**Background**
Dust and bird droppings cut the yield of solar panels, and washing them by hand means people on slippery glass. Cleaning contractors need a radio-controlled robot that drives over the panels and brushes them, wet or dry, while the operator stands safe. They carry it up to roofs, work it all day and repair it themselves.

**Goals**
- Clean a strip at least 1 m wide at 18 m/min or more.
- Clean beside a wall: nothing may stand out more than 80 mm past the strip on either side.
- Climb wet panels at 20 degrees while trailing a water hose that pulls with 50 N; stay put without power.
- Cross 180 mm gaps between panels.
- Run 6 hours on a charge at 24 V and a mean draw of 180 W.
- Warn at a panel's edge, driving either way; stop if the radio link is lost.
- Let a worn brush be changed on site with hand keys in 15 minutes.

**Constraints**
- 300 a year, at a build cost of no more than €4,500 each.
- At most 55 kg ready to work. Two people carry it, lifting no more than 25 kg each; it may come apart for this.
- Stowed in a van within 1,500 by 1,000 mm.
- No more than 20 kPa on the glass, and no metal may touch it, even when crossing a gap.
- Water arrives through a G1/4 hose coupling at 3 to 6 bar; use no more than 3 L/min.
- Outdoor use in sun, rain, dust and its own spray.
- The maker is a small machine builder with cutting, bending, machining, welding and coating in house, and regular suppliers of castings, forgings, mouldings, profiles, rubber goods, springs, electronics and standard drives.

---

**Standing on glass**

The glass and the gaps settle the running gear. A wheel under 180 mm in diameter drops straight through a gap, and a tyre puts its load on a small patch. I take two rubber tracks, 90 mm wide, on axles 420 mm apart. At 48.3 kg the mean pressure is 474 N / (2 x 420 x 90 mm²) = 6.3 kPa. Three acetal rollers carry each lower run between the wheels.

The tracks are T10 timing belts with a rubber tread. A 32-tooth wheel moves 320 mm a turn, so 62 rpm gives 19.8 m/min. On 20 degrees the weight pulls back with 474 x sin 20 = 162 N, and the hose adds 50 N. Shared by two wheels of 51 mm pitch radius, that is 5.4 N m each. A 150 W brushed motor with a 50:1 worm gives 12 N m rated and 25 N m peak, which leaves torque for turning and for the brush's drag. The worm wastes about half the power, but is meant to hold the robot without a brake. Brushed motors suit the cost aim, and there is room for them here.

Each output shaft passes through the inner side plate, carries the drive wheel and ends in a floating bearing behind the outer channel. The rear idler slides 26 mm in slots: back for tension, forward to lay on the endless belt.

**A brush wider than the robot**

One brush or two? The brush head reaches about 553 mm ahead of the body's middle. A second one behind would make the robot 1,106 mm long and, at about 11 kg, take it from 48.3 to 59 kg, over the 55 allowed. I use one, 1,100 mm wide and 130 mm across, in front, and put the batteries at the rear against its weight.

A motor in line with the brush is simplest, but this one is 136 mm long and would stand well past the 80 mm allowed beside a wall. I lay it behind the head beam and drive the brush by a 06B chain, 1:1. The chain case, with its screw heads, then ends 66 mm past the bristles. I keep the motor's box no higher than the beam and under 65 mm deep, so here I pay for a 56 mm brushless motor with an 8:1 planetary stage. It turns the brush at 368 rpm with 3.3 N m, or 3.3 / 0.065 = 51 N at the bristle tips.

The core is a 40 mm aluminium tube with 2 mm walls. Under about 60 N spread over its 1,118 mm span it bends 0.4 mm. Stainless stub shafts are pressed into its ends and run in sealed 6001 bearings. The bristle sleeve slides over the core and is turned by two pins in each end hub. To change it, the head comes off and stands on its chain case. The left bearing arm has two bolts and the hub one set screw; then the sleeve lifts off, and chain and motor stay in place.

A floating head would follow the glass, but needs springs and stops. Mine is bolted, and pivots through 13 degrees on two arms. Two M5 screws in the front cross tube set its height: they act 42 mm below the pivot and the brush lies 147 mm ahead of it, so a turn moves the bristles 0.8 x 147 / 42 = 2.8 mm. The range runs from 15 mm above the glass to almost 18 mm into its plane.

**A frame without castings**

At 300 a year I don't want casting tools in the price. The frame is two 80 x 25 x 2 mm box tubes across and four side plates along, all screwed. Lifted by the handles, a cross tube sees roughly 240 N x 325 mm / 2 = 39 N m, about 5 MPa in its plain section. Strength doesn't set its size; the threaded plugs and the M12 edge sensors inside it do. The inner plates are laser-cut from 8 mm 6061. The outer sides are 6063 channels, whose flanges carry covers and handles. Covers, floor pan, hood and lid are 2 mm 5052, which is cut, bent and welded without tools of its own. Welded shells are coated after welding; threads, seats and clamping faces are masked.

**Hose, water and lid**

The hose must not get under the tracks. It hangs from a swivelling rod on the lid, whose coupling ends 854 mm from the swivel's axis. The furthest corner of the brush head is about 700 mm away, so the hose drops clear at any angle. At 50 N the 16 x 4 mm aluminium tube sees 50 x 836 / 373 = 112 MPa where it enters the head, under half its yield strength. Its fatigue under the hose's tugs is still to be worked out.

Left free, the rod can swing square to one side and put its coupling 304 mm past the strip. For work by a wall two 12 mm steel posts therefore take the place of the rear cover screws beside the lid, and stop the rod 25.3 degrees either side of straight back. The hose presses it against a post with 50 x 854 / 473 = 90 N, 107 mm above the post's 20 mm foot. That pulls the M5 thread with 90 x 107 / 9.5 = 1,010 N, about a third of what it yields at, before preload; the tightening torque is to be set for both. A 4 mm key through a cross hole tightens each post.

Water runs through the rod and the swivel's hollow spindle, then by a short 12 mm tube to the spray pipe. That pipe is also the hood's front lip. Six nozzles of 0.3 L/min at 3 bar give 1.8 L/min, and 2.5 at 6 bar. A strainer in the coupling guards their 0.6 mm holes.

The lid hinges at the front and stops at 90 degrees on two slotted stays, one of which locks. A foam gasket seals it, and four drains in the floor pan let out what still gets in. The electric units are potted or in sealed housings.

**Power and leads**

Two bought 24 V, 26 Ah packs hold 1,248 Wh. They feed a fuse block, a contactor and three drivers. The main switch, a lost radio link or a tripped driver drops the contactor and cuts every drive. Drivers, fuses and control box sit on one plate that is wired on the bench. Sensor leads run inside the cross tubes. The head's lead leaves by a gland in the pan's front rim, hangs in two clamps and ends in a plug, so the head comes off with that plug, the push-in water tube and four bolts.

**Putting it together**

Each track unit is built on its inner plate and closed with the side channel. The cross tubes join the two units; then come covers, handles and lid. The floor pan goes on from below with electrics and batteries aboard. The finished head is bolted on last, followed by the hose rod and its stops.

**Against the brief**

Two changes asked for below aren't in the model yet, and both hold up its release: the eye for a safety line, and the longer tracks with all that follows from them.

- Strip and speed: the strip is met, 1,100 mm. The speed isn't shown: 19.8 m/min at 24 V falls to 18.2 at 22 V, and further as the packs empty. It is to be worked out under load at their lowest voltage, and the worm's ratio changed if it is under 18.
- Beside a wall: met with the rod's stops in, 66 mm on the chain side and 31 mm on the other. The coupling then stays within 854 x sin 25.3 = 365 mm of the middle, which leaves over 150 mm inside the strip's 550 for the hose's plug and bend. The stops must come out before the robot turns round, or the hose could get under the tracks; two cover screws then fill their holes.
- Slope: the torque is there. Holding without power isn't shown: a worm that wastes only half the power barely locks, so its maker must confirm that it holds 5.4 N m, or the motors need brakes. Grip is to be tested: with the hose the tracks need a friction of 212 / 445 = 0.48 on wet glass, and 0.59 if the brush drags against them with its 51 N. A slip could drop the robot on someone, and a safety line has nothing to hold it by: missed. The frame needs an eye, sized for the jerk; its place depends on how the line keeps out of brush and tracks, which must be settled and tested.
- Gap: to be tested. I put the centre of mass 85 mm ahead of the middle, so the front wheels reach only 125 mm past it and the robot tips. Acetal skids, 205 mm ahead of that centre, then meet the far panel.
- No metal on glass: skids, and buffers under the brush arms, are there for it; to be tested with the gap.
- Pressure: missed. That forward weight raises the plain estimate to 14 kPa at the front, or 14 x 13.2 / 8.7 = 21 kPa on the ribs between the tread's grooves, and wheels and rollers concentrate it further. At a gap, when the front wheels land, the robot is 55 mm past its tipping point, and the skids carry 474 x 55 / 260 = 100 N on at most 700 mm², or 143 kPa and more. The tracks must be longer and the batteries further back, so that it never tips; the length is to be worked out for 20 kPa and 55 kg, and will exceed the van's spare 140 mm, so the head must come off for stowing.
- Run time: not shown. At the 180 W asked new packs give 1,248 / 180 = 6.9 h, but 6.4 h if their six cells average 22 V, which spares little for age and cold. Their usable energy must be confirmed, or larger packs fitted; the real draw is to be measured.
- Edge warning: to be tested. The front sensors pass an edge 204 mm before the centre of mass, 0.6 s at full speed. A gap looks like an edge to them, so the operator must judge. But 0.6 s is too short to react in, and the robot could fall on someone. So the controller stops the tracks itself and then lets them run only away from the edge; it crosses a gap only while the operator holds a spring-return switch on the handset. Whether it stops in time on wet glass is part of the test. So is whether the buzzer is heard from inside the closed control box; if not, it must move outside.
- Radio loss: the contactor opens; to be tested.
- Brush change: hand keys only; the time is to be tested.
- Mass: met as drawn, 48.3 kg, or 48.5 with the rod's stops in; whether the longer tracks stay within the 6.5 kg left is to be worked out. The head is about 11 kg, which leaves some 19 kg a person, or 22 at the full 55; to be weighed.
- Stowing: met as drawn, about 1,360 by 860 mm with the stops out and the rod swung aside and 30 degrees back. With longer tracks, the body and the loose head must fit in side by side; to be checked.
- Water: met, 2.5 L/min at 6 bar, of the 3 allowed.
- Weather: to be tested with spray and dust; how hot packs and drivers get in the closed bay in full sun is to be worked out.
- Cost: not costed; parts and hours must be priced against the €4,500 before release. Bolted plate and box tube, brushed track motors and bought belts serve it.

My trade-offs are mostly in thin sheet. The 2 mm lid rim carries the hose's moment to hinges and latch, also a side push of 90 - 50 = 40 N when the rod meets a stop, and takes the stays' pull when someone leans on the open lid. It needs a load test first. So do the idlers' draw screws, which pull 12 mm off the plates, the latch's ramp against the gasket, the squeeze of gasket and pan seals, and the battery strap.

design.py (build123d, millimetres) builds the pieces and their assembly, and ends with product, the parts list, where each made piece names the folder of its shop programs. Its other words: bodies: what moves as one, the first standing still; joins: how the copies of a body hold; joints: a tree, each at 0 in the pose drawn; stops: copies that meet at the end of a range; loops: pins that close a linkage; couples: gears, screws, belts and cables; rolls: how it runs on the floor; cables: drawn only; order: each copy with the way it comes from, and how far; show: about six seconds of the product at work; along: threaded on before the wire is fixed; beside: lies by the product; digs: goes into the ground; carries: the load of its use; yearly: how many are made in a year; spec: the ratings, loads, sizes and flows of such a product; drives: what moves each axis; tools: tool points with their payload. Part 1 of 5:

FILE: design.py
"""Tracked, radio-controlled solar panel cleaning robot with one roller brush."""

import math
from collections import namedtuple
from functools import cache

from build123d import *


# ---------------------------------------------------------------- general
SIDES = (1, -1)                       # left (+x), right (-x)
ENDS = (-1, 1)                        # front (-y), rear (+y)
SHEET = 2                             # covers, pan, hood, lid, boxes
LEAD_IN = 0.5                         # chamfer on shaft ends and bores
EDGE_BREAK = 0.3                      # on the open cut edges of lid, covers, pan, channels and cross tubes; small pieces are tumbled
SLIP, PRESS = 0.03, 0.01              # taken on the shaft, or on the seat of a bought ring
SEAT_GRIP, ROLLER_GRIP = 0.02, 0.09   # seats of outer rings that turn: N7 in aluminium, and tight enough in acetal to hold at 50 C
PITCH = {3: 0.5, 4: 0.7, 5: 0.8, 6: 1.0, 8: 1.25, 10: 1.5}
CLEAR = {3: 3.4, 4: 4.5, 5: 5.5, 6: 6.6, 8: 9.0}
G14, G14_PITCH, G14_CORE = 13.16, 1.337, 11.8      # ISO 228 G1/4
G18, G18_PITCH, G18_CORE = 9.73, 0.907, 8.8        # ISO 228 G1/8
B6001, B6002 = (12, 28, 8), (15, 32, 9)            # ISO 15: bore, outside, width; all stainless and sealed
WASHER_T, BIG_WASHER_D, SHAFT_WASHER_T, THICK_WASHER_T = 1.6, 18, 3, 4

# ---------------------------------------------------------------- frame
BODY_HALF = 302                       # half the length
FRAME_HALF = 327                      # half the length of a cross tube
FRAME_TOP = 128
TUBE_H, TUBE_W, TUBE_WALL = 80, 25, 2
TUBE_Y, TUBE_Z = BODY_HALF - TUBE_W / 2, FRAME_TOP - TUBE_H / 2
BAY_HALF = BODY_HALF - TUBE_W         # half the length of a side plate
PLUG_H, PLUG_W = 75, 20
PLUG_FROM, PLUG_SLOT_TO = 165, 270
PLUG_SLOT_Z, PLUG_SLOT_W = 92, 28     # the sensor's lead runs here, with room to turn its plug
PLUG_Y = BAY_HALF + TUBE_WALL + PLUG_W / 2
PLUG_TOP = FRAME_TOP - TUBE_WALL
PLATE = 8                             # inner plates, and the web of the side channels
INNER_X, OUTER_X = 185, 302           # faces of the side plates toward the middle
INNER_FOOT, OUTER_FOOT = 20, 40       # their lower edges
CHANNEL_W, CHANNEL_T = 30, 4          # the flanges point outward
PLATE_XS = (INNER_X + PLATE / 2, OUTER_X + PLATE / 2)
PLATE_SCREW_ZS = (58, 116)
ACCESS_D = 10                         # a screw's head passes through the near wall of a tube
FRAME_SPACER = (5.3, 9, 5)            # it stands on the plug in such a hole, under the four screw heads at the front corners and under the lead's clamps
ARM_BOLT_ZS = (102, 68)               # head arms in front, end caps behind
CAP_W, CAP_T = 24, 8
COVER_FROM, COVER_TO = 190, 335
COVER_SCREW_XS = (215, 294)
COVER_NOTCH = (9, 26)
DECK = FRAME_TOP + SHEET
HANDLE_X, HANDLE_SPAN, HANDLE_D, HANDLE_H, HANDLE_R = 325, 112, 8, 33, 10
FOOT_D, FOOT_H, FOOT_FLOOR = 14, 5, 2
DRIVER_HOLE = 7                       # in the lower flange, under each handle screw
PAN_HALF, PAN_RIM = 198, 28
PAN_SEAL = (6, 3)                                   # foam under each cross tube; the pan's rim presses it to 2
DRAIN_D, DRAIN_AT = 8, (160, 264)                   # in each corner of the pan
SKID_X, SKID_T, SKID_SCREW_ZS = 60, 10, (29, 38)    # two skids take the far panel when the robot tips over a gap
SKID_NOSE, SKID_SOLE, SKID_TOP = (-322, 26, 34), (-290, -255, 14), 43      # nose: y, from z, to z; sole: from y, to y, z
PAN_Z = INNER_FOOT - SHEET
PAN_SCREW_YS = (-250, -150, -50, 50, 150, 250)
SENSOR_X, SENSOR_D, SENSOR_Z, SENSOR_L = 248, 12, 32, 48      # M12 x 1
GROMMET_X, GROMMET_HOLE = 170, 20                             # at the mouth of the plug's slot; the sensor's plug passes it

# ---------------------------------------------------------------- tracks
AXLE_Y, AXLE_Z = 210, 60
TRACK_GAP = OUTER_X - INNER_X - PLATE
TRACK_X = OUTER_X - TRACK_GAP / 2
TRACK_W, TREAD_RIBS, TREAD_GROOVE = 90, 88, (4.5, 4)          # groove: width, depth
BELT_PITCH, WHEEL_TEETH = 10, 32                              # ISO 17396 T10
BELT_TOOTH = (5.3, 3.5, 2.5)                                  # root, tip, height
WHEEL_GAP = (6.6, 4.2, 2.7)           # hobbed: mouth, floor, depth
WHEEL_D, WHEEL_W = 100, 80
WHEEL_BLANK, WHEEL_PILOT, WHEEL_HUB_R, WHEEL_RIM_R, SPOKES, SPOKE_T = 108, 14, 20, 40, 6, 4      # the extrusion
GUIDE, GUIDE_GROOVE = (10, 5.6, 6), (11, 6.3, 6.5)            # K10 rib inside the belt and its groove
WHEEL_FROM = TRACK_X - WHEEL_W / 2
WHEEL_BORE, GEARBOX_BORE = 17, 14
KEY_W, KEY_L, KEY_SEAT, KEY_WAY = 5, 40, 3, 2.3               # DIN 6885 A
KEY_GRIP = 0.02                                               # the seats are P9
GEARBOX_HALF, GEARBOX_HUB, GEARBOX_PILOT, GEARBOX_PCD = 33, 36, 55, 65      # worm gearbox with 30 mm centres
GEARBOX_X = INNER_X - GEARBOX_HALF
WORM_RISE, TRACK_MOTOR_D, TRACK_MOTOR_END = 30, 62, 165
SHAFT_FROM = GEARBOX_X - GEARBOX_HUB + 1
HOUSING_D, HOUSING_T, HOUSING_BOLT, SHAFT_WINDOW = 58, 13, 22.5, 24
HOUSING_PILOT, HOUSING_BORE, HOUSING_FLOAT = 4, 17, 1         # the gearbox locates the shaft, and this bearing floats
SPACER_D = 20
TAKE_UP = (-20, 6)                    # the idler's travel: forward it gives the 38 of slack that the guide rib needs to pass both wheels
IDLER_FLOAT = 0.5                     # the second outer ring stands clear of its shoulder, so that the axle's screws load no ball
TENSIONER_T, TENSIONER_W, TENSIONER_NOSE, TENSIONER_TAB, TENSIONER_H, DRAW_RISE = 2.5, 28, 18, 35, 19, 12
DRAW_XS = (INNER_X - DRAW_RISE, OUTER_X + PLATE + DRAW_RISE)
CARRIER_Z, CARRIER_T, CARRIER_PIN = 86, 5, 14                 # its axle sits in reamed holes of both side plates
DOWEL_Y, DOWEL_Z, DOWEL_D, DOWEL_BODY = 70, 52, 10, 13        # a dowel through both carrier plates into both side plates keeps the rollers level within 0.2
DOWEL_PLAY, DOWEL_REACH, DOWEL_SEAT = 0.05, 5, 6              # it reaches so far into each side plate; its seat in the channel is blind
ROLLER_SEAT = 2.5                     # each roller's axle sits so deep in a bored seat of both carrier plates
ROLLER_D, ROLLER_YS, SHIM_T = 44, (-105, 0, 105), 1.2
ROLLER_W = WHEEL_W - 2 * SHIM_T - 0.4
ROLLER_Z = AXLE_Z - WHEEL_D / 2 + BELT_TOOTH[2] + ROLLER_D / 2
ROLLER_GROOVE = (9.5, 6.3, 4.5)       # mouth, floor, depth

# ---------------------------------------------------------------- brush head: y and z count from the upper arm bolt
HEAD_TILT, HEAD_SETTING = 4, 13       # nose up as drawn; a slot in each arm lowers it by so many degrees
BEAM_HALF, BEAM_REAR, BEAM_TOP = 555, -36.5, 26
BEAM_Y, BEAM_Z = BEAM_REAR - TUBE_W / 2, BEAM_TOP - TUBE_H / 2
BEAM_FRONT, BEAM_FOOT = BEAM_REAR - TUBE_W, BEAM_TOP - TUBE_H
BEAM_BOLT_ZS = (BEAM_Z + 25, BEAM_Z - 25)
BEAM_PLUG_L, BEAM_PLUG_WINDOW = 145, (34, 124, 34, -4)        # window: from, to, height, z
SLIDE_BOLTS, SLIDE_TRAVEL, FIXED_SCREWS = (36, 94), 12, (51, 131)      # from the beam's ends
BEAM_VENT_X = -160
ARM_T, HEAD_ARM_REAR = 10, 9.5
FORK_PLAY, FORK_LEAD_IN = 0.2, 1      # each head arm passes the cross tube's end so wide, and its bolts draw it in
HEAD_ARM_X = FRAME_HALF + FORK_PLAY
DEPTH_SCREW_X, DEPTH_SCREW_L = DRAW_XS[0], 35                 # the beam rests on two screws in the front cross tube; a turn is 3 mm at the bristles
BRUSH_Y, BRUSH_Z, BRUSH_D, BRUSH_HALF, BRUSH_ROWS = -147, -32, 130, 550, 48      # each row of tufts is one blade
SLEEVE_D, SLEEVE_HALF = 52, 535                               # it lies between the hubs, free to grow 3 at each end
DOG_D, DOG_L, DOG_R, DOG_SLOT = 5, 24, 24, (5.4, 19)          # two pins in each hub drive it by open slots in its ends (width, depth)
DOG_GRIP = 0.02                       # the hub is reamed P7 for these ISO 2338 m6 pins
CORE_D, CORE_WALL, CORE_HALF, CORE_SEAT = 40, 2, 495, 37      # its ends are bored for the stub shafts
SPIGOT_L, SPIGOT_GRIP, SPIGOT_HOLLOW, STUB_D = 36, 0.06, (30, 68), 15      # each stub shaft is pressed in up to its collar
HUB_X, HUB_D, HUB_STEP, HUB_FLANGE = 538, 62, 3, 6
HUB_BOSS, HUB_L, HUB_BORE = 42, 15, 30                        # it passes over the bearing when the sleeve is changed
HUB_FLAT = (6, 1)                     # on each stub shaft, for the hub's set screw: width, depth
STUB_TIPS = (581, 592)                # the idle and the driven stub shaft end here
NOSE_R, LIP_D, BRUSH_SEAT = 34, 24, B6001[1]                  # the seat is H7: the left arm pulls off by hand when the sleeve is changed
BUFFER_T, BUFFER_ARC = 3, (225, 275)                          # under each nose, so that no metal meets the glass
SHIELD_D, SHIELD_BORE, SHIELD_T, SHIELD_PCD = 44, 14, 4, 35     # the cap outside the left bearing
HOOD_Y, HOOD_Z, HOOD_R, HOOD_HALF, HOOD_END_R = -154, -42, 110, 552, 84
PIPE_D, PIPE_WALL, PIPE_R, PIPE_ANGLE = 22, 5, 106, 150       # the pipe is the hood's front lip
PIPE_Y = HOOD_Y + PIPE_R * math.cos(math.radians(PIPE_ANGLE))
PIPE_Z = HOOD_Z + PIPE_R * math.sin(math.radians(PIPE_ANGLE))
HOOD_FROM = math.degrees(math.acos((BEAM_FRONT - HOOD_Y) / HOOD_R))      # it starts on the beam and ends on the pipe
HOOD_TO = PIPE_ANGLE - math.degrees(math.acos(((HOOD_R - SHEET) ** 2 + PIPE_R ** 2 - PIPE_D ** 2 / 4) / (2 * (HOOD_R - SHEET) * PIPE_R)))
HOOD_NOTCH = (28, 8)                  # round the riser and its weld: width, degrees
NOZZLES, NOZZLE_PITCH, NOZZLE_LEAN = 6, 200, 30
NOZZLE_XS = [(k - (NOZZLES - 1) / 2) * NOZZLE_PITCH for k in range(NOZZLES)]
NOZZLE_WAY = Vector(0, -math.sin(math.radians(NOZZLE_LEAN)), -math.cos(math.radians(NOZZLE_LEAN)))
RISER_D, RISER_BORE, RISER_FOOT = 20, 8, 5      # its foot is coped to the pipe, and its horns end so far above the pipe's axis
RISER_H = 24
PIPE_CAP_T, PIPE_CAP_SPIGOT = 4, 4    # a cap is butt-welded to each end of the pipe, behind the hood's end
PIPE_HALF = HOOD_HALF - PIPE_CAP_T
MOTOR_BOX_L, MOTOR_BOX_REAR, CASE_DEPTH = 142, 28, 45
CHAIN_PITCH, SPROCKET_TEETH, CHAIN_LINKS, CHAIN_X = 9.525, 12, 42, -589      # ISO 606 06B-1; the sprockets' hubs face the drive plate
CHAIN_PIN, CHAIN_JOINT = (3.28, 13.5), 3.3      # its pins, and how much further those of the connecting link stand out: 6 short of the arm's bolt
SPROCKET_R = CHAIN_PITCH / 2 / math.sin(math.pi / SPROCKET_TEETH)
CHAIN_SPAN = (CHAIN_LINKS - SPROCKET_TEETH) / 2 * CHAIN_PITCH
MOTOR_Z = BEAM_Z
MOTOR_Y = BRUSH_Y + math.sqrt(CHAIN_SPAN ** 2 - (MOTOR_Z - BRUSH_Z) ** 2)
BRUSH_MOTOR_D, BRUSH_GEAR_L, BRUSH_MOTOR_L = 56, 44, 136      # a round planetary stage, and a square brushless motor 92 long behind it
BRUSH_MOTOR_PILOT, BRUSH_MOTOR_PCD = 32, 45
CHAIN_TAKE_UP = (-0.5, 2.5)           # the motor slides so far in its slots
SPROCKET_KEY = (4, 14, 2.5, 1.8)      # DIN 6885 A: width, length, seat, way
SPROCKET_KEY_X = 579
POSTS = [(-8, 18), (-12, -47), (BRUSH_Y, BRUSH_Z + 27.5), (BRUSH_Y, BRUSH_Z - 27.5)]
SOCKET_D, SOCKET_WINDOW = 20, 26      # the socket on the motor's rear face stands out through the box's end, with room for the chain's take-up
WEEP_D, BOX_WEEP, CASE_WEEP_FROM = 5, (-28, 70), 10      # drains under the motor box (y, and x from the beam's end) and behind the chain case's nose

# ---------------------------------------------------------------- lid and swivel
LID_W, LID_R, LID_TOP, RIM_H = 376, 40, 158, 25
RIM_Z = LID_TOP - SHEET - RIM_H
GASKET_W, GASKET_T = 6, 4.5           # the rim presses it to 3
GASKET_HALF = COVER_FROM - 0.5        # wider than the lid, so that it covers the corners of the bay
HINGE_X, HINGE_L, HINGE_LEAF, HINGE_T, HINGE_HOLE_X = 90, 50, 19, 4.5, 15
HINGE_Y, HINGE_Z, HINGE_HOLE_Z = -BODY_HALF - HINGE_T, 132, 11.5
RIVET_NUT_D = 6
LID_OPEN = 90
STAY_W, STAY_T, STAY_PIN, STAY_PLAY, STAY_NOTCH = 18, 4, 8, 0.25, 7      # a slotted stay on each side stops the open lid
STAY_PIVOT, STAY_GUIDE = (-196, 143), (25, 119)             # y and z of its bushes on the lid and on the inner plate
LUG_T, LUG_W, LUG_R = 6, 60, 8
LUG_X = LID_W / 2 - SHEET - LUG_T
BUSH_FLANGE = (14, 2.5)
BUSH_L = STAY_T + 2 * STAY_PLAY + BUSH_FLANGE[1]
LATCH_AT, LATCH_L, LATCH_W, LATCH_BARREL, LATCH_OFFSET = (20, 244), 88, 26, 16, 20
CAM_Z, CAM_T, CAM_W, CAM_REACH, CAM_RAMP = 117, 4, 19, 43, 2
STRIKE = (52, 6)                                    # slot in the rear cross tube
SWITCH_AT, SWITCH_HOLE = (-132, -254), 22
GAUGE_AT, GAUGE_HOLE = (-79, -256), 34
ANTENNA_AT, ANTENNA_HOLE = (139, -256), 6.5         # SMA bulkhead
SWIVEL_Y, SWIVEL_PCD = -133, 78
BACKING = (190, 180, 4)                             # bonded under the lid
FLANGE_D, FLANGE_T, BASE_D, BASE_SHOULDER, BASE_FLAT, BASE_SIDE_FLAT, OUTLET_Z = 100, 6, 50, 34, 21, 22, 21      # heights count from the lid's face
NECK_D, BASE_H = 28, 42
BOSS_D, BOSS_H, BASE_BORE = 40, 12, 18.3            # the base reaches through the lid, which sets its bushes 47 apart
SPINDLE_D, SPINDLE_COLLAR, SPINDLE_PORT = 18, 22, 5      # head and spindle are one piece
BUSH_SEAT, BUSH_COLLAR, BUSH_LIP = (20, 8), 26, 1   # ISO 3547 flanged bush 18 x 20 x 9
SEAL_ZS, SEAL_CORD, SEAL_GROOVE, GALLERY = (31, 11, 3), 2, (21.2, 2.7), (22, 8)      # in the base
LEAK_D, LEAK_Z = 2, 7.5                             # what passes the middle seal runs out on the lid, not into the bay
DISC_SPRING, DISC_FREE, DISC_PRESSED = (18.3, 35.5, 1.25), 2.25, 0.5      # DIN 2093 B, two face to face: 1.2 kN on the bushes' flanges, 3 N m of drag
DISC_H, THRUST_T = DISC_FREE - DISC_PRESSED, 1.5
SPINDLE_FOOT = -BOSS_H - BUSH_LIP - THRUST_T - 2 * DISC_H
ROTOR_D, ROTOR_FROM, ROTOR_H, PORT_Z, ROTOR_RECESS = 35, 52, 50, 27, (24, 4)
ROD_D, ROD_L = 16, 825
ROD_BORE, ROD_ROOT, ROD_PLAY, ROD_PORT = 8, 9, 0.05, 6      # its plain end is bonded in a reamed socket and reaches 9 past the axis; the head's screw enters its port
ROD_THREAD_L, STRAINER_RIM = 10, 2    # G1/4 for the coupling, which presses the strainer's rim to 2
ROD_TURN = 4
ROD_STOP_D, ROD_STOP_H, ROD_STOP_FOOT, ROD_STOP_STUD, ROD_STOP_PLAY = 12, 122, (20, 4), 16, 0.1      # for work by a wall a post replaces each rear cover screw beside the lid
ROD_STOP_AT = (COVER_SCREW_XS[0], PLUG_Y - SWIVEL_Y)        # from the swivel's axis
ROD_STOP_ANGLE = math.degrees(math.atan2(*ROD_STOP_AT) - math.asin(((ROD_D + ROD_STOP_D) / 2 + ROD_STOP_PLAY) / math.hypot(*ROD_STOP_AT)))
SWIVEL_RANGE = [ROD_TURN - s * ROD_STOP_ANGLE for s in SIDES]      # from the rod's place as drawn to the left and the right post

# ---------------------------------------------------------------- electrics
TRAY_HALF, TRAY_FROM, TRAY_TO, TRAY_T, TRAY_WINDOW = 105, -266, 28, 6, (116, 84)
TRAY_TOP = INNER_FOOT + TRAY_T
TRAY_SCREWS = [(s * 96, y) for s in SIDES for y in (-235, 15)]
BOX_Y, BOX_SIZE, BOX_WALL, BOX_LID_T = -200, (160, 100, 55), 3, 5
BOX_POSTS = [(s * 73, e * 43) for s in SIDES for e in ENDS]
BOX_EAR_X, BOX_EAR_Y = 65, 57         # outside the sealed room
BOX_FEET = [(s * BOX_EAR_X, e * BOX_EAR_Y) for s in SIDES for e in ENDS]
ENTRY_Z, ENTRY_D = 44, 4
BOARD_SIZE, BOARD_T, BOARD_RISE = (120, 70), 1.6, 9
BOARD_HOLES = [(s * 55, e * 30) for s in SIDES for e in ENDS]
BOARD_PLUGS = {"XH": (2.5, 10), "PH": (2, 8)}      # JST series: pitch, mated height
PH_LEADS = ("switch", "receiver", "contactor")      # the others are XH: leads that differ in pin-out differ in series or pin count
REAR_PLUGS = {"right driver": -36, "supply": -18, "brush driver": 0, "contactor": 18, "left driver": 36}      # x on the board
SIDE_PLUGS = {"right rear sensor": (-1, 19), "switch": (-1, 6.5), "gauge": (-1, -6), "right front sensor": (-1, -19), "left rear sensor": (1, 19), "left front sensor": (1, -19)}
REAR_PLUG_Y, SIDE_PLUG_X, RECEIVER_PLUG = 28, 53, (0, -28)
LEAD_SOCKETS = {name: (s * SIDE_PLUG_X, round(1.6 * y)) for name, (s, y) in SIDE_PLUGS.items()}      # on the box's lid, spread for the fingers
THREE_POLE_SOCKETS = [place for name, place in LEAD_SOCKETS.items() if name != "switch"]      # the switch has four poles, so that its plug fits no other socket
COAX_SOCKET, SOCKET_STUB, BOX_LID_WALL = (SIDE_PLUG_X, 0), 9, 2.5
LOOP_D, LOOP_REACH = 2, 66            # each lead under the box's lid is 150 long, and is folded so far toward the other side
LEAD_SOCKET_D, LEAD_PLUG_H, SMA, COAX_PLUG_H = 8, 28, 6.35, 18      # IEC 61076-2-104 M8, and SMA
RECEIVER_X, RECEIVER_SIZE = 40, (36, 9, 22)
DRIVER_XS, DRIVER_Y, DRIVER_SIZE, DRIVER_EAR = (70, -70, 0), -80, (54, 64, 26), 38      # left track, right track, brush
FUSE_AT, FUSE_SIZE, FUSE_EAR = (-42, 5), (76, 38, 28), 44
CONTACTOR_AT, CONTACTOR_SIZE, CONTACTOR_EAR = (50, 5), (46, 38, 40), 29
EAR_T = 3
HEAD_LEAD_D, HEAD_LEAD_R = 8, 26      # the brush motor's lead, and its bends
GLAND_X, GLAND_Z, GLAND_D = -92, 34, 16                       # it leaves the bay by an elbow gland in the pan's front rim
CLAMP_XS, CLAMP_Z, CLAMP_DROP, CLAMP_W, CLAMP_T = (215, 280), 58, 18, 12, 1      # and hangs in two clamps, which are screwed to the front tube's right plug
BATTERY_SIZE, BATTERY_Y, BATTERY_SOCKET_Y, BATTERY_SOCKET_D = (130, 190, 80), 145, -78, 20
STOP_BAR, PACK_PLAY = (240, 10, 15), 0.7
STOP_YS = [BATTERY_Y + e * (BATTERY_SIZE[1] / 2 + STOP_BAR[1] / 2 + PACK_PLAY) for e in ENDS]
STOP_SCREW_X = 100
STRAP_W, STRAP_T, STRAP_END = 30, 4, 15
PAD_X, PAD_SIZE, PAD_PRESSED = 100, (30, 25, 3), 2
STRAP_POST_D, STRAP_POST_H = 12, BATTERY_SIZE[2] + PAD_PRESSED      # the posts stop the packs sideways, and bring the knobs above them
STRAP_POST_X = BATTERY_SIZE[0] + PACK_PLAY + STRAP_POST_D / 2
CLIP_RISE, CLIP_X, CLIP_YS = 5, 174, (235, 145, 55)           # a rear sensor's lead lies so high over the pan

# ---------------------------------------------------------------- handset
HANDSET_AT, HANDSET_TURN, HANDSET_FACE = (-280, -726), 3, 50
HANDSET_OUTLINE = [(73, -73), (80, 15), (77, 56), (32, 76), (-32, 76), (-77, 56), (-80, 15), (-73, -73)]
GIMBAL_AT, GIMBAL_D, GIMBAL_DEPTH = (47, 18), 48, 12
KEYPAD_Y, KEYPAD, SCREEN_Y, SCREEN = -43, (72, 40), 41, (30, 48)
TOGGLE_AT = (48, 53)


# ================================================================ holes and turned contours
Bore = namedtuple("Bore", "at along d depth tap tap_depth pitch sink", defaults=(None,) * 4)
UP, DOWN, ALONG_X = (0, 0, 1), (0, 0, -1), (1, 0, 0)


def passing(size, at, along, wall, sink=None):
    """A clearance hole for a screw of that size, through one wall."""
    return Bore(at, along, CLEAR[size], wall + 0.5, sink=sink)


def tapped(size, at, along, depth):
    """A coarse thread, drilled three pitches deeper."""
    return Bore(at, along, round(size - PITCH[size] + 0.01, 1), depth + round(3 * PITCH[size]), size, depth)


def circle_of(count, diameter, first, centre=(0, 0)):
    turns = [math.radians(first + 360 * k / count) for k in range(count)]
    return [(centre[0] + diameter / 2 * math.cos(t), centre[1] + diameter / 2 * math.sin(t)) for t in turns]


def cross_tube_holes(end):
    """The wall toward the bay lies at +y."""
    face, holes = TUBE_W / 2, []
    for s in SIDES:
        holes += [passing(5, (s * x, TUBE_Y - PLUG_Y, FRAME_TOP), DOWN, TUBE_WALL) for x in COVER_SCREW_XS]
        holes += [passing(5, (s * x, face, z), (0, -1, 0), TUBE_WALL) for x in PLATE_XS for z in PLATE_SCREW_ZS]
        holes += [Bore((s * x, -face, z), (0, 1, 0), ACCESS_D, TUBE_WALL + 0.5) for x in PLATE_XS for z in PLATE_SCREW_ZS]
        holes += [Bore((s * SENSOR_X, TUBE_Y - PLUG_Y, FRAME_TOP - TUBE_H), UP, SENSOR_D + 1, TUBE_WALL + 0.5), Bore((s * GROMMET_X, face, PLUG_SLOT_Z), (0, -1, 0), GROMMET_HOLE, TUBE_WALL + 0.5)]
        if end < 0:
            holes += [Bore((s * HINGE_X + e * HINGE_HOLE_X, -face, HINGE_Z - HINGE_HOLE_Z), (0, 1, 0), RIVET_NUT_D, TUBE_WALL + 0.5, sink=RIVET_NUT_D + 1) for e in ENDS]
            holes += [passing(5, (s * DEPTH_SCREW_X, -face, AXLE_Z), (0, 1, 0), TUBE_WALL)]
        else:
            holes += [passing(5, (s * x, face, AXLE_Z), (0, -1, 0), TUBE_WALL) for x in DRAW_XS]
    if end < 0:
        holes += [Bore((-x, -face, CLAMP_Z), (0, 1, 0), ACCESS_D, TUBE_WALL + 0.5) for x in CLAMP_XS]
    return holes


PLUG_HOLES = [
    *[tapped(5, (x, 0, PLUG_TOP), DOWN, 14) for x in COVER_SCREW_XS],
    *[tapped(6, (FRAME_HALF, 0, z), (-1, 0, 0), 18) for z in ARM_BOLT_ZS],
    *[passing(5, (x, -PLUG_W / 2, z), (0, 1, 0), PLUG_W) for x in PLATE_XS for z in PLATE_SCREW_ZS],
    *[tapped(5, (x, -PLUG_W / 2, AXLE_Z), (0, 1, 0), PLUG_W + 2) for x in DRAW_XS],
    *[tapped(5, (x, -PLUG_W / 2, CLAMP_Z), (0, 1, 0), PLUG_W + 2) for x in CLAMP_XS],
    Bore((SENSOR_X, 0, PLUG_TOP - PLUG_H), UP, SENSOR_D - 1, 31, SENSOR_D, 29, 1),
]
PLATE_END_HOLES = [tapped(5, (e * BAY_HALF, z, PLATE / 2), (-e, 0, 0), 15) for e in ENDS for z in PLATE_SCREW_ZS]
GEARBOX_BOLTS = circle_of(4, GEARBOX_PCD, 45)
INNER_FACE_HOLES = [*[passing(6, (y - AXLE_Y, z + AXLE_Z, PLATE), DOWN, PLATE) for y, z in GEARBOX_BOLTS], tapped(5, (*STAY_GUIDE, PLATE), DOWN, PLATE + 2)]
INNER_SEATS = [Bore((y, z, PLATE), DOWN, d, PLATE + 0.5, sink=d + 2 * LEAD_IN) for y, z, d in ((0, CARRIER_Z, CARRIER_PIN), (DOWEL_Y, DOWEL_Z, DOWEL_D))]
LUG_HOLES = [tapped(5, (0, 0, LUG_T), DOWN, LUG_T + 2)]
INNER_EDGE_HOLES = [*PLATE_END_HOLES, *[tapped(4, (y, INNER_FOOT, PLATE / 2), (0, 1, 0), 12) for y in PAN_SCREW_YS]]
CHANNEL_WEB_HOLES = [passing(6, (e * HOUSING_BOLT - AXLE_Y, AXLE_Z, 0), UP, PLATE) for e in ENDS]
CHANNEL_SEAT = Bore((0, CARRIER_Z, 0), UP, CARRIER_PIN, PLATE + 0.5, sink=CARRIER_PIN + 2 * LEAD_IN)
CHANNEL_EDGE_HOLES = [
    *PLATE_END_HOLES,
    *[passing(5, (e * HANDLE_SPAN / 2, FRAME_TOP, HANDLE_X - OUTER_X), (0, -1, 0), CHANNEL_T) for e in ENDS],
    *[Bore((e * HANDLE_SPAN / 2, OUTER_FOOT, HANDLE_X - OUTER_X), (0, 1, 0), DRIVER_HOLE, CHANNEL_T + 0.5) for e in ENDS],
]
CAP_HOLES = [passing(6, (0, z - TUBE_Z, CAP_T), DOWN, CAP_T, sink=13.5) for z in ARM_BOLT_ZS]
HOUSING_HOLES = [tapped(6, (e * HOUSING_BOLT, 0, HOUSING_T), DOWN, HOUSING_T + 2) for e in ENDS]
CARRIER_HOLES = [passing(6, (y, ROLLER_Z, CARRIER_T), DOWN, CARRIER_T) for y in ROLLER_YS]
CARRIER_SEATS = [Bore((y, z, CARRIER_T), DOWN, d, CARRIER_T + 0.5, sink=d + 2 * LEAD_IN) for y, z, d in ((0, CARRIER_Z, CARRIER_PIN), *[(e * DOWEL_Y, DOWEL_Z, DOWEL_D) for e in ENDS])]
TENSIONER_HOLES = [passing(5, (TENSIONER_TAB, 0, DRAW_RISE), (-1, 0, 0), TENSIONER_T)]
BEAM_PLUG_Y = TUBE_W / 2 - TUBE_WALL - PLUG_W / 2      # a plug lies against the top and the rear wall
BEAM_HOLES = [
    *[passing(5, (s * (HEAD_ARM_X + ARM_T / 2), TUBE_W / 2, z - BEAM_Z), (0, -1, 0), TUBE_WALL) for s in SIDES for z in BEAM_BOLT_ZS],
    *[Bore((s * (HEAD_ARM_X + ARM_T / 2), -TUBE_W / 2, z - BEAM_Z), (0, 1, 0), ACCESS_D, TUBE_WALL + 0.5) for s in SIDES for z in BEAM_BOLT_ZS],
    *[passing(5, (x - BEAM_HALF, BEAM_PLUG_Y, TUBE_H / 2), DOWN, TUBE_WALL) for x in FIXED_SCREWS],
    Bore((BEAM_VENT_X, 4, TUBE_H / 2), DOWN, 5, TUBE_WALL + 0.5),
]
BEAM_PLUG_TOP = TUBE_H / 2 - TUBE_WALL
BEAM_PLUG_HOLES = [
    *[tapped(6, (-x, 0, BEAM_PLUG_TOP), DOWN, 14) for x in SLIDE_BOLTS],
    *[tapped(5, (-x, 0, BEAM_PLUG_TOP), DOWN, 14) for x in FIXED_SCREWS],
    *[tapped(6, (0, 0, z - BEAM_Z), (-1, 0, 0), 18) for z in BEAM_BOLT_ZS],
]
HEAD_ARM_HOLES = [tapped(5, (BEAM_REAR, z, ARM_T / 2), ALONG_X, 16) for z in BEAM_BOLT_ZS]
ARM_BOLTS = [(BEAM_Y + BEAM_PLUG_Y, z) for z in BEAM_BOLT_ZS]
MOTOR_BOLTS = circle_of(4, BRUSH_MOTOR_PCD, 45)
ARM_BOLT_HOLES = [passing(6, (y, z, ARM_T), DOWN, ARM_T) for y, z in ARM_BOLTS]
SHIELD_SCREWS = circle_of(2, SHIELD_PCD, 90)
SHIELD_HOLES = [passing(3, (y, z, SHIELD_T), DOWN, SHIELD_T, sink=6.9) for y, z in SHIELD_SCREWS]
BEARING_ARM_HOLES = [*ARM_BOLT_HOLES, *[tapped(3, (BRUSH_Y + y, BRUSH_Z + z, ARM_T), DOWN, ARM_T + 1) for y, z in SHIELD_SCREWS]]
DRIVE_PLATE_HOLES = [*ARM_BOLT_HOLES, *[tapped(4, (y, z, ARM_T), DOWN, ARM_T + 2) for y, z in POSTS]]
PIPE_HOLES = [
    *[Bore(tuple(Vector(x, 0, 0) + NOZZLE_WAY * PIPE_D / 2), tuple(-NOZZLE_WAY), G18_CORE, 10, G18, 8, G18_PITCH) for x in NOZZLE_XS],
    Bore((0, 0, PIPE_D / 2), DOWN, RISER_BORE, 7),
]
SWIVEL_BOLTS = circle_of(4, SWIVEL_PCD, 0)
BASE_L = BOSS_H + BASE_H
BASE_HOLES = [
    *[tapped(5, (x, y, BOSS_H), UP, FLANGE_T + 1.6)._replace(depth=FLANGE_T + 3) for x, y in SWIVEL_BOLTS],
    Bore((0, -BASE_FLAT, BOSS_H + OUTLET_Z), (0, 1, 0), G14_CORE, 15, G14, 11, G14_PITCH),
    Bore((0, BASE_D / 2, BOSS_H + LEAK_Z), (0, -1, 0), LEAK_D, 17),
]
ROD_WAY = Vector(0, 1, 0)
ROTOR_L, ROD_AXIS = ROTOR_FROM + ROTOR_H - SPINDLE_FOOT, Vector(0, 0, ROTOR_FROM + PORT_Z - SPINDLE_FOOT)
ROD_SOCKET = Bore(tuple(ROD_AXIS + ROD_WAY * 18), tuple(-ROD_WAY), ROD_D, 18 + ROD_ROOT)
ROTOR_AXIS_HOLES = [tapped(10, (0, 0, 0), UP, 16)._replace(depth=ROD_AXIS.Z - 6), tapped(5, (0, 0, ROTOR_L), DOWN, 17)]      # the first is the water way
SPINDLE_HOLES = [Bore((s * SPINDLE_D / 2, 0, OUTLET_Z - SPINDLE_FOOT), (-s, 0, 0), SPINDLE_PORT, 7, sink=SPINDLE_PORT + 1) for s in SIDES]
ROD_HOLES = [Bore((0, ROD_D / 2, ROD_ROOT), (0, -1, 0), ROD_PORT, ROD_D + 1)]
DRIVER_SCREWS = [(x, DRIVER_Y + e * DRIVER_EAR) for x in DRIVER_XS for e in ENDS]
POWER_SCREWS = [(at[0] + s * ear, at[1]) for at, ear in ((FUSE_AT, FUSE_EAR), (CONTACTOR_AT, CONTACTOR_EAR)) for s in SIDES]
UNIT_SCREWS = [*[(x, y + BOX_Y) for x, y in BOX_FEET], *DRIVER_SCREWS, *POWER_SCREWS]
TRAY_HOLES = [tapped(4, (x, y, TRAY_T), DOWN, TRAY_T + 2) for x, y in TRAY_SCREWS + UNIT_SCREWS]
STOP_HOLES = [tapped(4, (s * STOP_SCREW_X, 0, 0), UP, 10) for s in SIDES]
PAN_SCREWS = [(s * PLATE_XS[0], y) for s in SIDES for y in PAN_SCREW_YS]
STOP_SCREWS = [(s * STOP_SCREW_X, y) for y in STOP_YS for s in SIDES]
STRAP_POSTS = [(s * STRAP_POST_X, BATTERY_Y) for s in SIDES]
DRAINS = [(s * DRAIN_AT[0], e * DRAIN_AT[1]) for s in SIDES for e in ENDS]
SKID_SCREWS = [(s * SKID_X, z) for s in SIDES for z in SKID_SCREW_ZS]
SKID_HOLES = [tapped(4, (-BAY_HALF - SHEET, z, SKID_T / 2), (-1, 0, 0), 16) for z in SKID_SCREW_ZS]
RIM_HOLE_XS = [HINGE_X + e * HINGE_HOLE_X for e in ENDS]
HUB_SCREW_Z = (HUB_FLANGE + HUB_L) / 2
HUB_HOLES = [tapped(4, (HUB_BOSS / 2, 0, HUB_SCREW_Z), (-1, 0, 0), 8)]
DOG_HOLES = [Bore((0, e * DOG_R, 0), UP, DOG_D - DOG_GRIP, HUB_FLANGE + 1) for e in ENDS]

# Turned pieces: (diameter, z where that step ends), from z = 0.
Turned = namedtuple("Turned", "outside inside", defaults=((),))
DRIVE_SHAFT = Turned([(GEARBOX_BORE - SLIP, GEARBOX_X + GEARBOX_HUB - SHAFT_FROM), (22, WHEEL_FROM - SHAFT_FROM), (WHEEL_BORE - SLIP, WHEEL_FROM + WHEEL_W - 0.5 - SHAFT_FROM), (B6002[0] + PRESS, OUTER_X + 4 - SHAFT_FROM)])
DRIVE_SHAFT_HOLES = [tapped(6, (0, 0, 0), UP, 16)]
DRIVE_KEY_ZS = (45, TRACK_X - SHAFT_FROM)
DRIVE_WHEEL = Turned([(WHEEL_D, WHEEL_W)], [(WHEEL_BORE, WHEEL_W)])
IDLER_WHEEL = Turned([(WHEEL_D, WHEEL_W)], [(B6002[1] - SEAT_GRIP, B6002[2]), (27, WHEEL_W - B6002[2] - IDLER_FLOAT), (B6002[1] - SEAT_GRIP, WHEEL_W)])
HOUSING_SEAT = B6002[2] + HOUSING_FLOAT
HOUSING = Turned([(HOUSING_D, HOUSING_T), (SHAFT_WINDOW - SLIP, HOUSING_T + HOUSING_PILOT)], [(B6002[1], HOUSING_SEAT), (27, HOUSING_SEAT + 1), (HOUSING_BORE, HOUSING_T + HOUSING_PILOT)])
DRIVE_SPACER_L = OUTER_X - HOUSING_T - WHEEL_FROM - WHEEL_W
IDLER_SPACER_L = (TRACK_GAP - WHEEL_W) / 2
SLEEVE_L = (TRACK_GAP - WHEEL_W) / 2 - CARRIER_T
IDLER_SPACER = Turned([(SPACER_D, IDLER_SPACER_L)], [(B6002[0] + 0.2, IDLER_SPACER_L)])
CARRIER_SLEEVE = Turned([(SPACER_D, SLEEVE_L)], [(CARRIER_PIN + 0.2, SLEEVE_L)])
AXLE_L = TRACK_GAP - 0.4              # a little short, so that the screws clamp what sits on the axle
IDLER_SHOULDER = WHEEL_W - 2 * B6002[2]
IDLER_AXLE = Turned([(B6002[0] - SLIP, (AXLE_L - IDLER_SHOULDER) / 2), (19, (AXLE_L + IDLER_SHOULDER) / 2), (B6002[0] - SLIP, AXLE_L)])
CARRIER_AXLE_L, DOWEL_L, ROLLER_AXLE_L = TRACK_GAP + 2 * (PLATE - 1), TRACK_GAP + 2 * DOWEL_REACH, WHEEL_W + 2 * ROLLER_SEAT
CARRIER_AXLE = Turned([(CARRIER_PIN - SLIP, (CARRIER_AXLE_L - WHEEL_W) / 2), (SPACER_D, (CARRIER_AXLE_L + WHEEL_W) / 2), (CARRIER_PIN - SLIP, CARRIER_AXLE_L)])
DOWEL_SHOULDER = WHEEL_W - 0.4        # captive between the carrier plates
CARRIER_DOWEL = Turned([(DOWEL_D - DOWEL_PLAY, (DOWEL_L - DOWEL_SHOULDER) / 2), (DOWEL_BODY, (DOWEL_L + DOWEL_SHOULDER) / 2), (DOWEL_D - DOWEL_PLAY, DOWEL_L)])
ROLLER = Turned([(ROLLER_D, ROLLER_W)], [(B6001[1] - ROLLER_GRIP, B6001[2]), (24, ROLLER_W - B6001[2]), (B6001[1] - ROLLER_GRIP, ROLLER_W)])
ROLLER_AXLE = Turned([(B6001[0] - SLIP, ROLLER_AXLE_L)])
STRAP_POST = Turned([(STRAP_POST_D, STRAP_POST_H)])
HANDLE_FOOT = Turned([(FOOT_D, FOOT_H)], [(CLEAR[5], FOOT_FLOOR), (HANDLE_D + 0.2, FOOT_H)])
STAY_BUSH = Turned([(STAY_PIN, BUSH_L - BUSH_FLANGE[1]), (BUSH_FLANGE[0], BUSH_L)], [(5.3, BUSH_L)])
CORE = Turned([(CORE_D, 2 * CORE_HALF)], [(CORE_SEAT, SPIGOT_L + 2), (CORE_D - 2 * CORE_WALL, 2 * CORE_HALF - SPIGOT_L - 2), (CORE_SEAT, 2 * CORE_HALF)])
BRUSH_HUB = Turned([(HUB_D, HUB_STEP), (HUB_D - 2 * HUB_STEP, HUB_FLANGE), (HUB_BOSS, HUB_L)], [(HUB_BORE, HUB_L)])
STUB_FROM = CORE_HALF - SPIGOT_L
IDLE_STUB, DRIVEN_STUB = [
    Turned([(CORE_SEAT + SPIGOT_GRIP, SPIGOT_L), (CORE_D, HUB_X - STUB_FROM), (HUB_BORE - SLIP, HUB_X + HUB_L - STUB_FROM), (STUB_D, BEAM_HALF - STUB_FROM),
            (B6001[0] + PRESS, BEAM_HALF + B6001[2] - STUB_FROM), (B6001[0] - SLIP, tip - STUB_FROM)]) for tip in STUB_TIPS]
STUB_FLAT_Z, STUB_FLAT_X = HUB_X + HUB_SCREW_Z - STUB_FROM, (HUB_BORE - SLIP) / 2 - HUB_FLAT[1]
RISER_L = PIPE_D / 2 + RISER_H - RISER_FOOT
RISER = Turned([(RISER_D, RISER_L)], [(RISER_BORE, RISER_L)])
RISER_HOLES = [Bore((0, 0, RISER_L), DOWN, G14_CORE, 14, G14, 11, G14_PITCH)]
PIPE_CAP = Turned([(PIPE_D, PIPE_CAP_T), (PIPE_D - 2 * PIPE_WALL - 0.2, PIPE_CAP_T + PIPE_CAP_SPIGOT)])
SWIVEL_BASE = Turned([(BOSS_D, BOSS_H), (FLANGE_D, BOSS_H + FLANGE_T), (BASE_D, BOSS_H + BASE_SHOULDER), (NECK_D, BASE_L)], [BUSH_SEAT, (BASE_BORE, BASE_L - BUSH_SEAT[1]), (BUSH_SEAT[0], BASE_L)])
BASE_GROOVES = [*[(BOSS_H + z, *SEAL_GROOVE) for z in SEAL_ZS], (BOSS_H + OUTLET_Z, *GALLERY)]      # z, diameter, width
ROTOR = Turned([(SPINDLE_D - SLIP, BASE_H + BUSH_LIP - SPINDLE_FOOT), (SPINDLE_COLLAR, ROTOR_FROM - SPINDLE_FOOT), (ROTOR_D, ROTOR_L)])
ROD = Turned([(ROD_D - ROD_PLAY, ROD_ROOT + ROTOR_D / 2), (ROD_D, ROD_L - ROD_THREAD_L), (G14, ROD_L)], [(ROD_BORE, ROD_L)])
RELIEF_W = 2                          # groove behind a thread
ROD_RELIEFS = [(ROD_L - ROD_THREAD_L + RELIEF_W / 2, G14 - 1.8, RELIEF_W)]
ROD_STOP = Turned([(5, ROD_STOP_STUD), (ROD_STOP_FOOT[0], ROD_STOP_STUD + ROD_STOP_FOOT[1]), (ROD_STOP_D, ROD_STOP_STUD + ROD_STOP_H)])
ROD_STOP_HOLES = [Bore((0, ROD_STOP_D / 2, ROD_STOP_STUD + ROD_STOP_H / 2), (0, -1, 0), CLEAR[5], ROD_STOP_D + 1)]      # for a 4 mm key


def end_holes(size, length, depth):
    return [tapped(size, (0, 0, 0), UP, depth), tapped(size, (0, 0, length), DOWN, depth)]


AXLE_HOLES, CARRIER_AXLE_HOLES = end_holes(8, AXLE_L, 17), end_holes(8, CARRIER_AXLE_L, 17)
ROLLER_AXLE_HOLES, STRAP_POST_HOLES = end_holes(6, ROLLER_AXLE_L, 13), end_holes(6, STRAP_POST_H, 15)


# ================================================================ modelling aids
ON_FLOOR = (Align.CENTER, Align.CENTER, Align.MIN)
HANGING = (Align.CENTER, Align.CENTER, Align.MAX)


def at(point, z=UP, x=None):
    """A place whose z and x point the given ways."""
    return Plane(origin=point, z_dir=z, x_dir=x).location


def contour(steps, inside=False):
    """(radius, z) along a stepped outside or bore, with a lead-in on its ends and on each shoulder that has room for one."""
    way, points, start = 1 if inside else -1, [], 0
    for k, (d, end) in enumerate(steps):
        for z, other, run in ((start, k - 1, 1), (end, k + 1, -1)):
            free = not 0 <= other < len(steps) or way * (steps[other][0] - d) > 4 * LEAD_IN
            ramp = run > 0 and k > 0 and abs(steps[other][0] - d) < 0.1      # onto a press seat
            corner = [(d / 2 + way * LEAD_IN, z), (d / 2, z + run * LEAD_IN)] if free and end - start > 2 * LEAD_IN else [(d / 2, z + 2 * ramp)]
            points += corner[::run]
        start = end
    return points


def revolved(points, mode=Mode.ADD):
    """Revolves a closed outline of (radius, z) about z, in the part that is being built."""
    with BuildSketch(Plane.XZ) as section:
        with BuildLine():
            Polyline(*points, close=True)
        make_face()
    revolve(section.sketch, Axis.Z, mode=mode)


def bored(steps):
    revolved([(0, 0), *contour(steps, inside=True), (0, steps[-1][1])], Mode.SUBTRACT)


def turned(piece):
    revolved([(0, 0), *contour(piece.outside), (0, piece.outside[-1][1])])
    if piece.inside:
        bored(piece.inside)


def vee_groove(radius, z, groove):
    mouth, floor, depth = groove
    revolved([(radius + 1, z - mouth / 2), (radius, z - mouth / 2), (radius - depth, z - floor / 2), (radius - depth, z + floor / 2), (radius, z + mouth / 2), (radius + 1, z + mouth / 2)], Mode.SUBTRACT)


def reliefs(grooves, outside):
    for z, d, width in grooves:
        revolved([(d / 2, z - width / 2), (outside / 2, z - width / 2), (outside / 2, z + width / 2), (d / 2, z + width / 2)], Mode.SUBTRACT)


def drill(bores):
    """Drills, taps and countersinks the part that is being built."""
    for b in bores:
        with Locations(at(b.at, b.along)):
            Cylinder(b.d / 2, b.depth, align=ON_FLOOR, mode=Mode.SUBTRACT)
            if b.tap:
                Cylinder(b.tap / 2, b.tap_depth, align=ON_FLOOR, mode=Mode.SUBTRACT)
            if b.sink:
                Cone(b.sink / 2, 0, b.sink / 2, align=ON_FLOOR, mode=Mode.SUBTRACT)
            with Locations((0, 0, b.depth)):
                Cone(b.d / 2, 0, 0.3 * b.d, align=ON_FLOOR, mode=Mode.SUBTRACT)


def keyseat(diameter, z, width, length, depth):
    with BuildSketch(Plane.YZ.offset(diameter / 2 - depth)) as seat:
        with Locations((0, z)):
            SlotOverall(length, width, rotation=90)
    extrude(seat.sketch, depth + 1, mode=Mode.SUBTRACT)

def tangents(circles):
    """The straights of a band laid anticlockwise round circles (x, y, r): (leaves one, meets the next)."""
    lines = []
    for (x0, y0, r0), (x1, y1, r1) in zip(circles, [*circles[1:], circles[0]]):
        normal = math.atan2(y1 - y0, x1 - x0) - math.acos((r0 - r1) / math.hypot(x1 - x0, y1 - y0))
        c, s = math.cos(normal), math.sin(normal)
        lines.append(((x0 + r0 * c, y0 + r0 * s), (x1 + r1 * c, y1 + r1 * s)))
    return lines


def hull(circles, inset=0):
    """The face that such a band encloses."""
    lines = tangents([(x, y, r - inset) for x, y, r in circles])
    with BuildSketch() as face:
        with BuildLine():
            for (a, b), (following, _) in zip(lines, [*lines[1:], lines[0]]):
                TangentArc(b, following, tangent=Line(a, b) % 1)
        make_face()
    return face.sketch


def folded(corners, thickness, radius):
    """The section of a bent strip: its middle line runs through the corners, radius is the inside one."""
    with BuildSketch() as section:
        with BuildLine():
            FilletPolyline(*corners, radius=radius + thickness / 2)
        trace(line_width=thickness)
    return section.sketch


def round_holes(places, diameter):
    with Locations(*places):
        Circle(diameter / 2, mode=Mode.SUBTRACT)


def frame_tube(half_length, z):
    with BuildSketch(Plane.YZ) as section:
        with Locations((0, z)):
            Rectangle(TUBE_W, TUBE_H)
            Rectangle(TUBE_W - 2 * TUBE_WALL, TUBE_H - 2 * TUBE_WALL, mode=Mode.SUBTRACT)
    extrude(section.sketch, half_length, both=True)


def round_tube(d, wall, half_length):
    with BuildSketch(Plane.YZ) as section:
        Circle(d / 2)
        Circle(d / 2 - wall, mode=Mode.SUBTRACT)
    extrude(section.sketch, half_length, both=True)


def hexagon(across_flats, z, height, mode=Mode.ADD):
    with BuildSketch(Plane.XY.offset(z)) as section:
        RegularPolygon(across_flats / 2, 6, major_radius=False)
    extrude(section.sketch, height, mode=mode)


def block(size, corner, place=(0, 0, 0), mode=Mode.ADD):
    """A box with round upright corners that stands on the place."""
    with BuildSketch(Plane(place)) as plan:
        RectangleRounded(size[0], size[1], corner)
    extrude(plan.sketch, size[2], mode=mode)


def pegs(places, d, height, way=UP, mode=Mode.ADD):
    with Locations(*[at(p, way) for p in places]):
        Cylinder(d / 2, height, align=ON_FLOOR, mode=mode)


def bored_seats(places, d, depth, way):
    """Each has a flat floor and a lead-in."""
    with Locations(*[at(p, way) for p in places]):
        Cylinder(d / 2, depth, align=ON_FLOOR, mode=Mode.SUBTRACT)
        Cone(d / 2 + LEAD_IN, d / 2, LEAD_IN, align=ON_FLOOR, mode=Mode.SUBTRACT)


# ================================================================ made pieces: frame
def make_front_cross_tube():
    with BuildPart() as tube:
        frame_tube(FRAME_HALF, TUBE_Z)
        drill(cross_tube_holes(-1))
    return tube.part


STRIKE_AT = (-LATCH_AT[0] + 8, CAM_Z + CAM_T - STRIKE[1] / 2)      # x and z on the rear cross tube


def make_rear_cross_tube():
    with BuildPart() as tube:
        frame_tube(FRAME_HALF, TUBE_Z)
        drill(cross_tube_holes(1))
        with BuildSketch(Plane.XZ.offset(-TUBE_W / 2)):
            with Locations(STRIKE_AT):
                SlotOverall(*STRIKE)
        extrude(amount=TUBE_WALL, mode=Mode.SUBTRACT)
    return tube.part


def make_tube_plug():
    with BuildPart() as plug:
        with BuildSketch(Plane.XZ):
            with Locations((PLUG_FROM, PLUG_TOP)):
                Rectangle(FRAME_HALF - PLUG_FROM, PLUG_H, align=(Align.MIN, Align.MAX))
            with Locations((PLUG_FROM, PLUG_SLOT_Z)):
                SlotOverall(2 * (PLUG_SLOT_TO - PLUG_FROM), PLUG_SLOT_W, mode=Mode.SUBTRACT)
        extrude(amount=PLUG_W / 2, both=True)
        drill(PLUG_HOLES)
    return plug.part


def inner_plate_blank(pilot=GEARBOX_PILOT):
    with BuildSketch() as blank:
        with Locations((0, INNER_FOOT)):
            Rectangle(2 * BAY_HALF, FRAME_TOP - INNER_FOOT, align=(Align.CENTER, Align.MIN))
        chamfer(blank.vertices().group_by(Axis.Y)[0], 3)
        round_holes([(-AXLE_Y, AXLE_Z)], pilot)
        with Locations((AXLE_Y + sum(TAKE_UP) / 2, AXLE_Z)):
            SlotCenterToCenter(TAKE_UP[1] - TAKE_UP[0], CLEAR[8], mode=Mode.SUBTRACT)
    return blank.sketch


def make_inner_plate():
    with BuildPart() as plate:
        extrude(inner_plate_blank(), PLATE)
        drill(INNER_FACE_HOLES + INNER_SEATS + INNER_EDGE_HOLES)
    return plate.part


CHANNEL_SECTION = [(OUTER_FOOT, 0), (FRAME_TOP, 0), (FRAME_TOP, CHANNEL_W), (FRAME_TOP - CHANNEL_T, CHANNEL_W), (FRAME_TOP - CHANNEL_T, PLATE),
                   (OUTER_FOOT + CHANNEL_T, PLATE), (OUTER_FOOT + CHANNEL_T, CHANNEL_W), (OUTER_FOOT, CHANNEL_W)]
CHANNEL_R = 1


def channel_section():
    with BuildSketch() as section:
        Polygon(*CHANNEL_SECTION, align=None)
        fillet(section.vertices(), CHANNEL_R)
    return section.sketch


def make_left_side_channel():
    with BuildPart() as channel:
        with BuildSketch(Plane.YZ):
            add(channel_section())
        extrude(amount=BAY_HALF, both=True)
        with BuildSketch():
            with Locations((-AXLE_Y, AXLE_Z)):
                Circle(SHAFT_WINDOW / 2)
            with Locations((AXLE_Y + sum(TAKE_UP) / 2, AXLE_Z)):
                SlotCenterToCenter(TAKE_UP[1] - TAKE_UP[0], CLEAR[8])
        extrude(amount=PLATE, mode=Mode.SUBTRACT)
        drill([CHANNEL_SEAT, *CHANNEL_WEB_HOLES, *CHANNEL_EDGE_HOLES])
        bored_seats([(DOWEL_Y, DOWEL_Z, 0)], DOWEL_D, DOWEL_SEAT, UP)
    return channel.part


def make_right_side_channel():
    with BuildPart() as channel:
        mirror(make_left_side_channel(), Plane.YZ)
    return channel.part


def end_cap_blank():
    with BuildSketch() as blank:
        RectangleRounded(CAP_W, TUBE_H, 1)
    return blank.sketch


def make_end_cap():
    with BuildPart() as cap:
        extrude(end_cap_blank(), CAP_T)
        drill(CAP_HOLES)
    return cap.part


def make_track_cover():
    with BuildPart() as cover:
        with BuildSketch() as blank:
            with Locations((COVER_FROM, 0)):
                Rectangle(COVER_TO - COVER_FROM, 2 * BODY_HALF, align=(Align.MIN, Align.CENTER))
            with Locations(*[(COVER_TO, e * BODY_HALF) for e in ENDS]):
                Rectangle(2 * COVER_NOTCH[0], 2 * COVER_NOTCH[1], mode=Mode.SUBTRACT)
            fillet(blank.vertices(), 1)
            round_holes([(x, e * PLUG_Y) for x in COVER_SCREW_XS for e in ENDS], CLEAR[5])
            round_holes([(HANDLE_X, e * HANDLE_SPAN / 2) for e in ENDS], CLEAR[5])
        extrude(amount=SHEET)
    return cover.part


HANDLE_HOLES = [tapped(5, (0, e * HANDLE_SPAN / 2, 0), UP, 11) for e in ENDS]


def make_handle():
    with BuildPart() as handle:
        with BuildLine(Plane.YZ) as path:
            FilletPolyline((-HANDLE_SPAN / 2, 0), (-HANDLE_SPAN / 2, HANDLE_H), (HANDLE_SPAN / 2, HANDLE_H), (HANDLE_SPAN / 2, 0), radius=HANDLE_R)
        with BuildSketch(Plane((0, -HANDLE_SPAN / 2, 0))):
            Circle(HANDLE_D / 2)
        sweep(path=path.wire())
        drill(HANDLE_HOLES)
    return handle.part


def make_handle_foot():
    with BuildPart() as foot:
        turned(HANDLE_FOOT)
    return foot.part


PAN_WALL = BAY_HALF + SHEET / 2
PAN_LINE = [(-PAN_WALL, PAN_RIM), (-PAN_WALL, SHEET / 2), (PAN_WALL, SHEET / 2), (PAN_WALL, PAN_RIM)]
GLAND_HOLE = GLAND_D + 0.3


def make_floor_pan():
    with BuildPart() as pan:
        with BuildSketch(Plane.YZ):
            add(folded(PAN_LINE, SHEET, SHEET))
        extrude(amount=PAN_HALF, both=True)
        pegs([(x, y, 0) for x, y in PAN_SCREWS + TRAY_SCREWS + STOP_SCREWS], CLEAR[4], SHEET, mode=Mode.SUBTRACT)
        pegs([(GLAND_X, -BAY_HALF, GLAND_Z - PAN_Z)], GLAND_HOLE, SHEET, (0, -1, 0), Mode.SUBTRACT)
        pegs([(x, -BAY_HALF, z - PAN_Z) for x, z in SKID_SCREWS], CLEAR[4], SHEET, (0, -1, 0), Mode.SUBTRACT)
        pegs([(x, y, 0) for x, y in STRAP_POSTS], CLEAR[6], SHEET, mode=Mode.SUBTRACT)
        pegs([(x, y, 0) for x, y in DRAINS], DRAIN_D, SHEET, mode=Mode.SUBTRACT)
    return pan.part


def skid_blank():
    """It wraps the pan's front edge, and its ramp lies below the gland of the head's lead."""
    (nose, chin, brow), (toe, heel, sole), wall = SKID_NOSE, SKID_SOLE, -BAY_HALF - SHEET
    with BuildSketch() as blank:
        Polygon((wall, PAN_Z), (wall, SKID_TOP), (wall - 20, SKID_TOP), (nose, brow), (nose, chin), (toe, sole), (heel, sole), (heel + 8, PAN_Z - 1), (heel + 8, PAN_Z), align=None)
        fillet(blank.vertices().filter_by_position(Axis.X, nose, toe), 4)
    return blank.sketch


def make_pan_skid():
    with BuildPart() as skid:
        extrude(skid_blank(), SKID_T)
        drill(SKID_HOLES)
    return skid.part


def tray_blank():
    with BuildSketch() as blank:
        with Locations((0, (TRAY_FROM + TRAY_TO) / 2)):
            RectangleRounded(2 * TRAY_HALF, TRAY_TO - TRAY_FROM, 6)
        with Locations((0, BOX_Y)):
            RectangleRounded(*TRAY_WINDOW, 10, mode=Mode.SUBTRACT)
    return blank.sketch


def make_electrics_plate():
    with BuildPart() as plate:
        extrude(tray_blank(), TRAY_T)
        drill(TRAY_HOLES)
    return plate.part


def make_battery_stop():
    with BuildPart() as stop:
        Box(*STOP_BAR, align=ON_FLOOR)
        drill(STOP_HOLES)
    return stop.part


def make_strap_post():
    with BuildPart() as post:
        turned(STRAP_POST)
        drill(STRAP_POST_HOLES)
    return post.part


def make_battery_strap():
    """Its slots are open, so that it slides out from under the slackened knobs."""
    with BuildPart() as strap:
        with BuildSketch():
            RectangleRounded(2 * (STRAP_POST_X + STRAP_END), STRAP_W, 6)
            with Locations(*[(s * STRAP_POST_X, -STRAP_W / 2) for s in SIDES]):
                SlotCenterToCenter(STRAP_W, CLEAR[6], rotation=90, mode=Mode.SUBTRACT)
        extrude(amount=STRAP_T)
    return strap.part


def make_controller_board():
    with BuildPart() as board:
        with BuildSketch():
            Rectangle(*BOARD_SIZE)
            round_holes(BOARD_HOLES, 3.2)
        extrude(amount=BOARD_T)
    return board.part
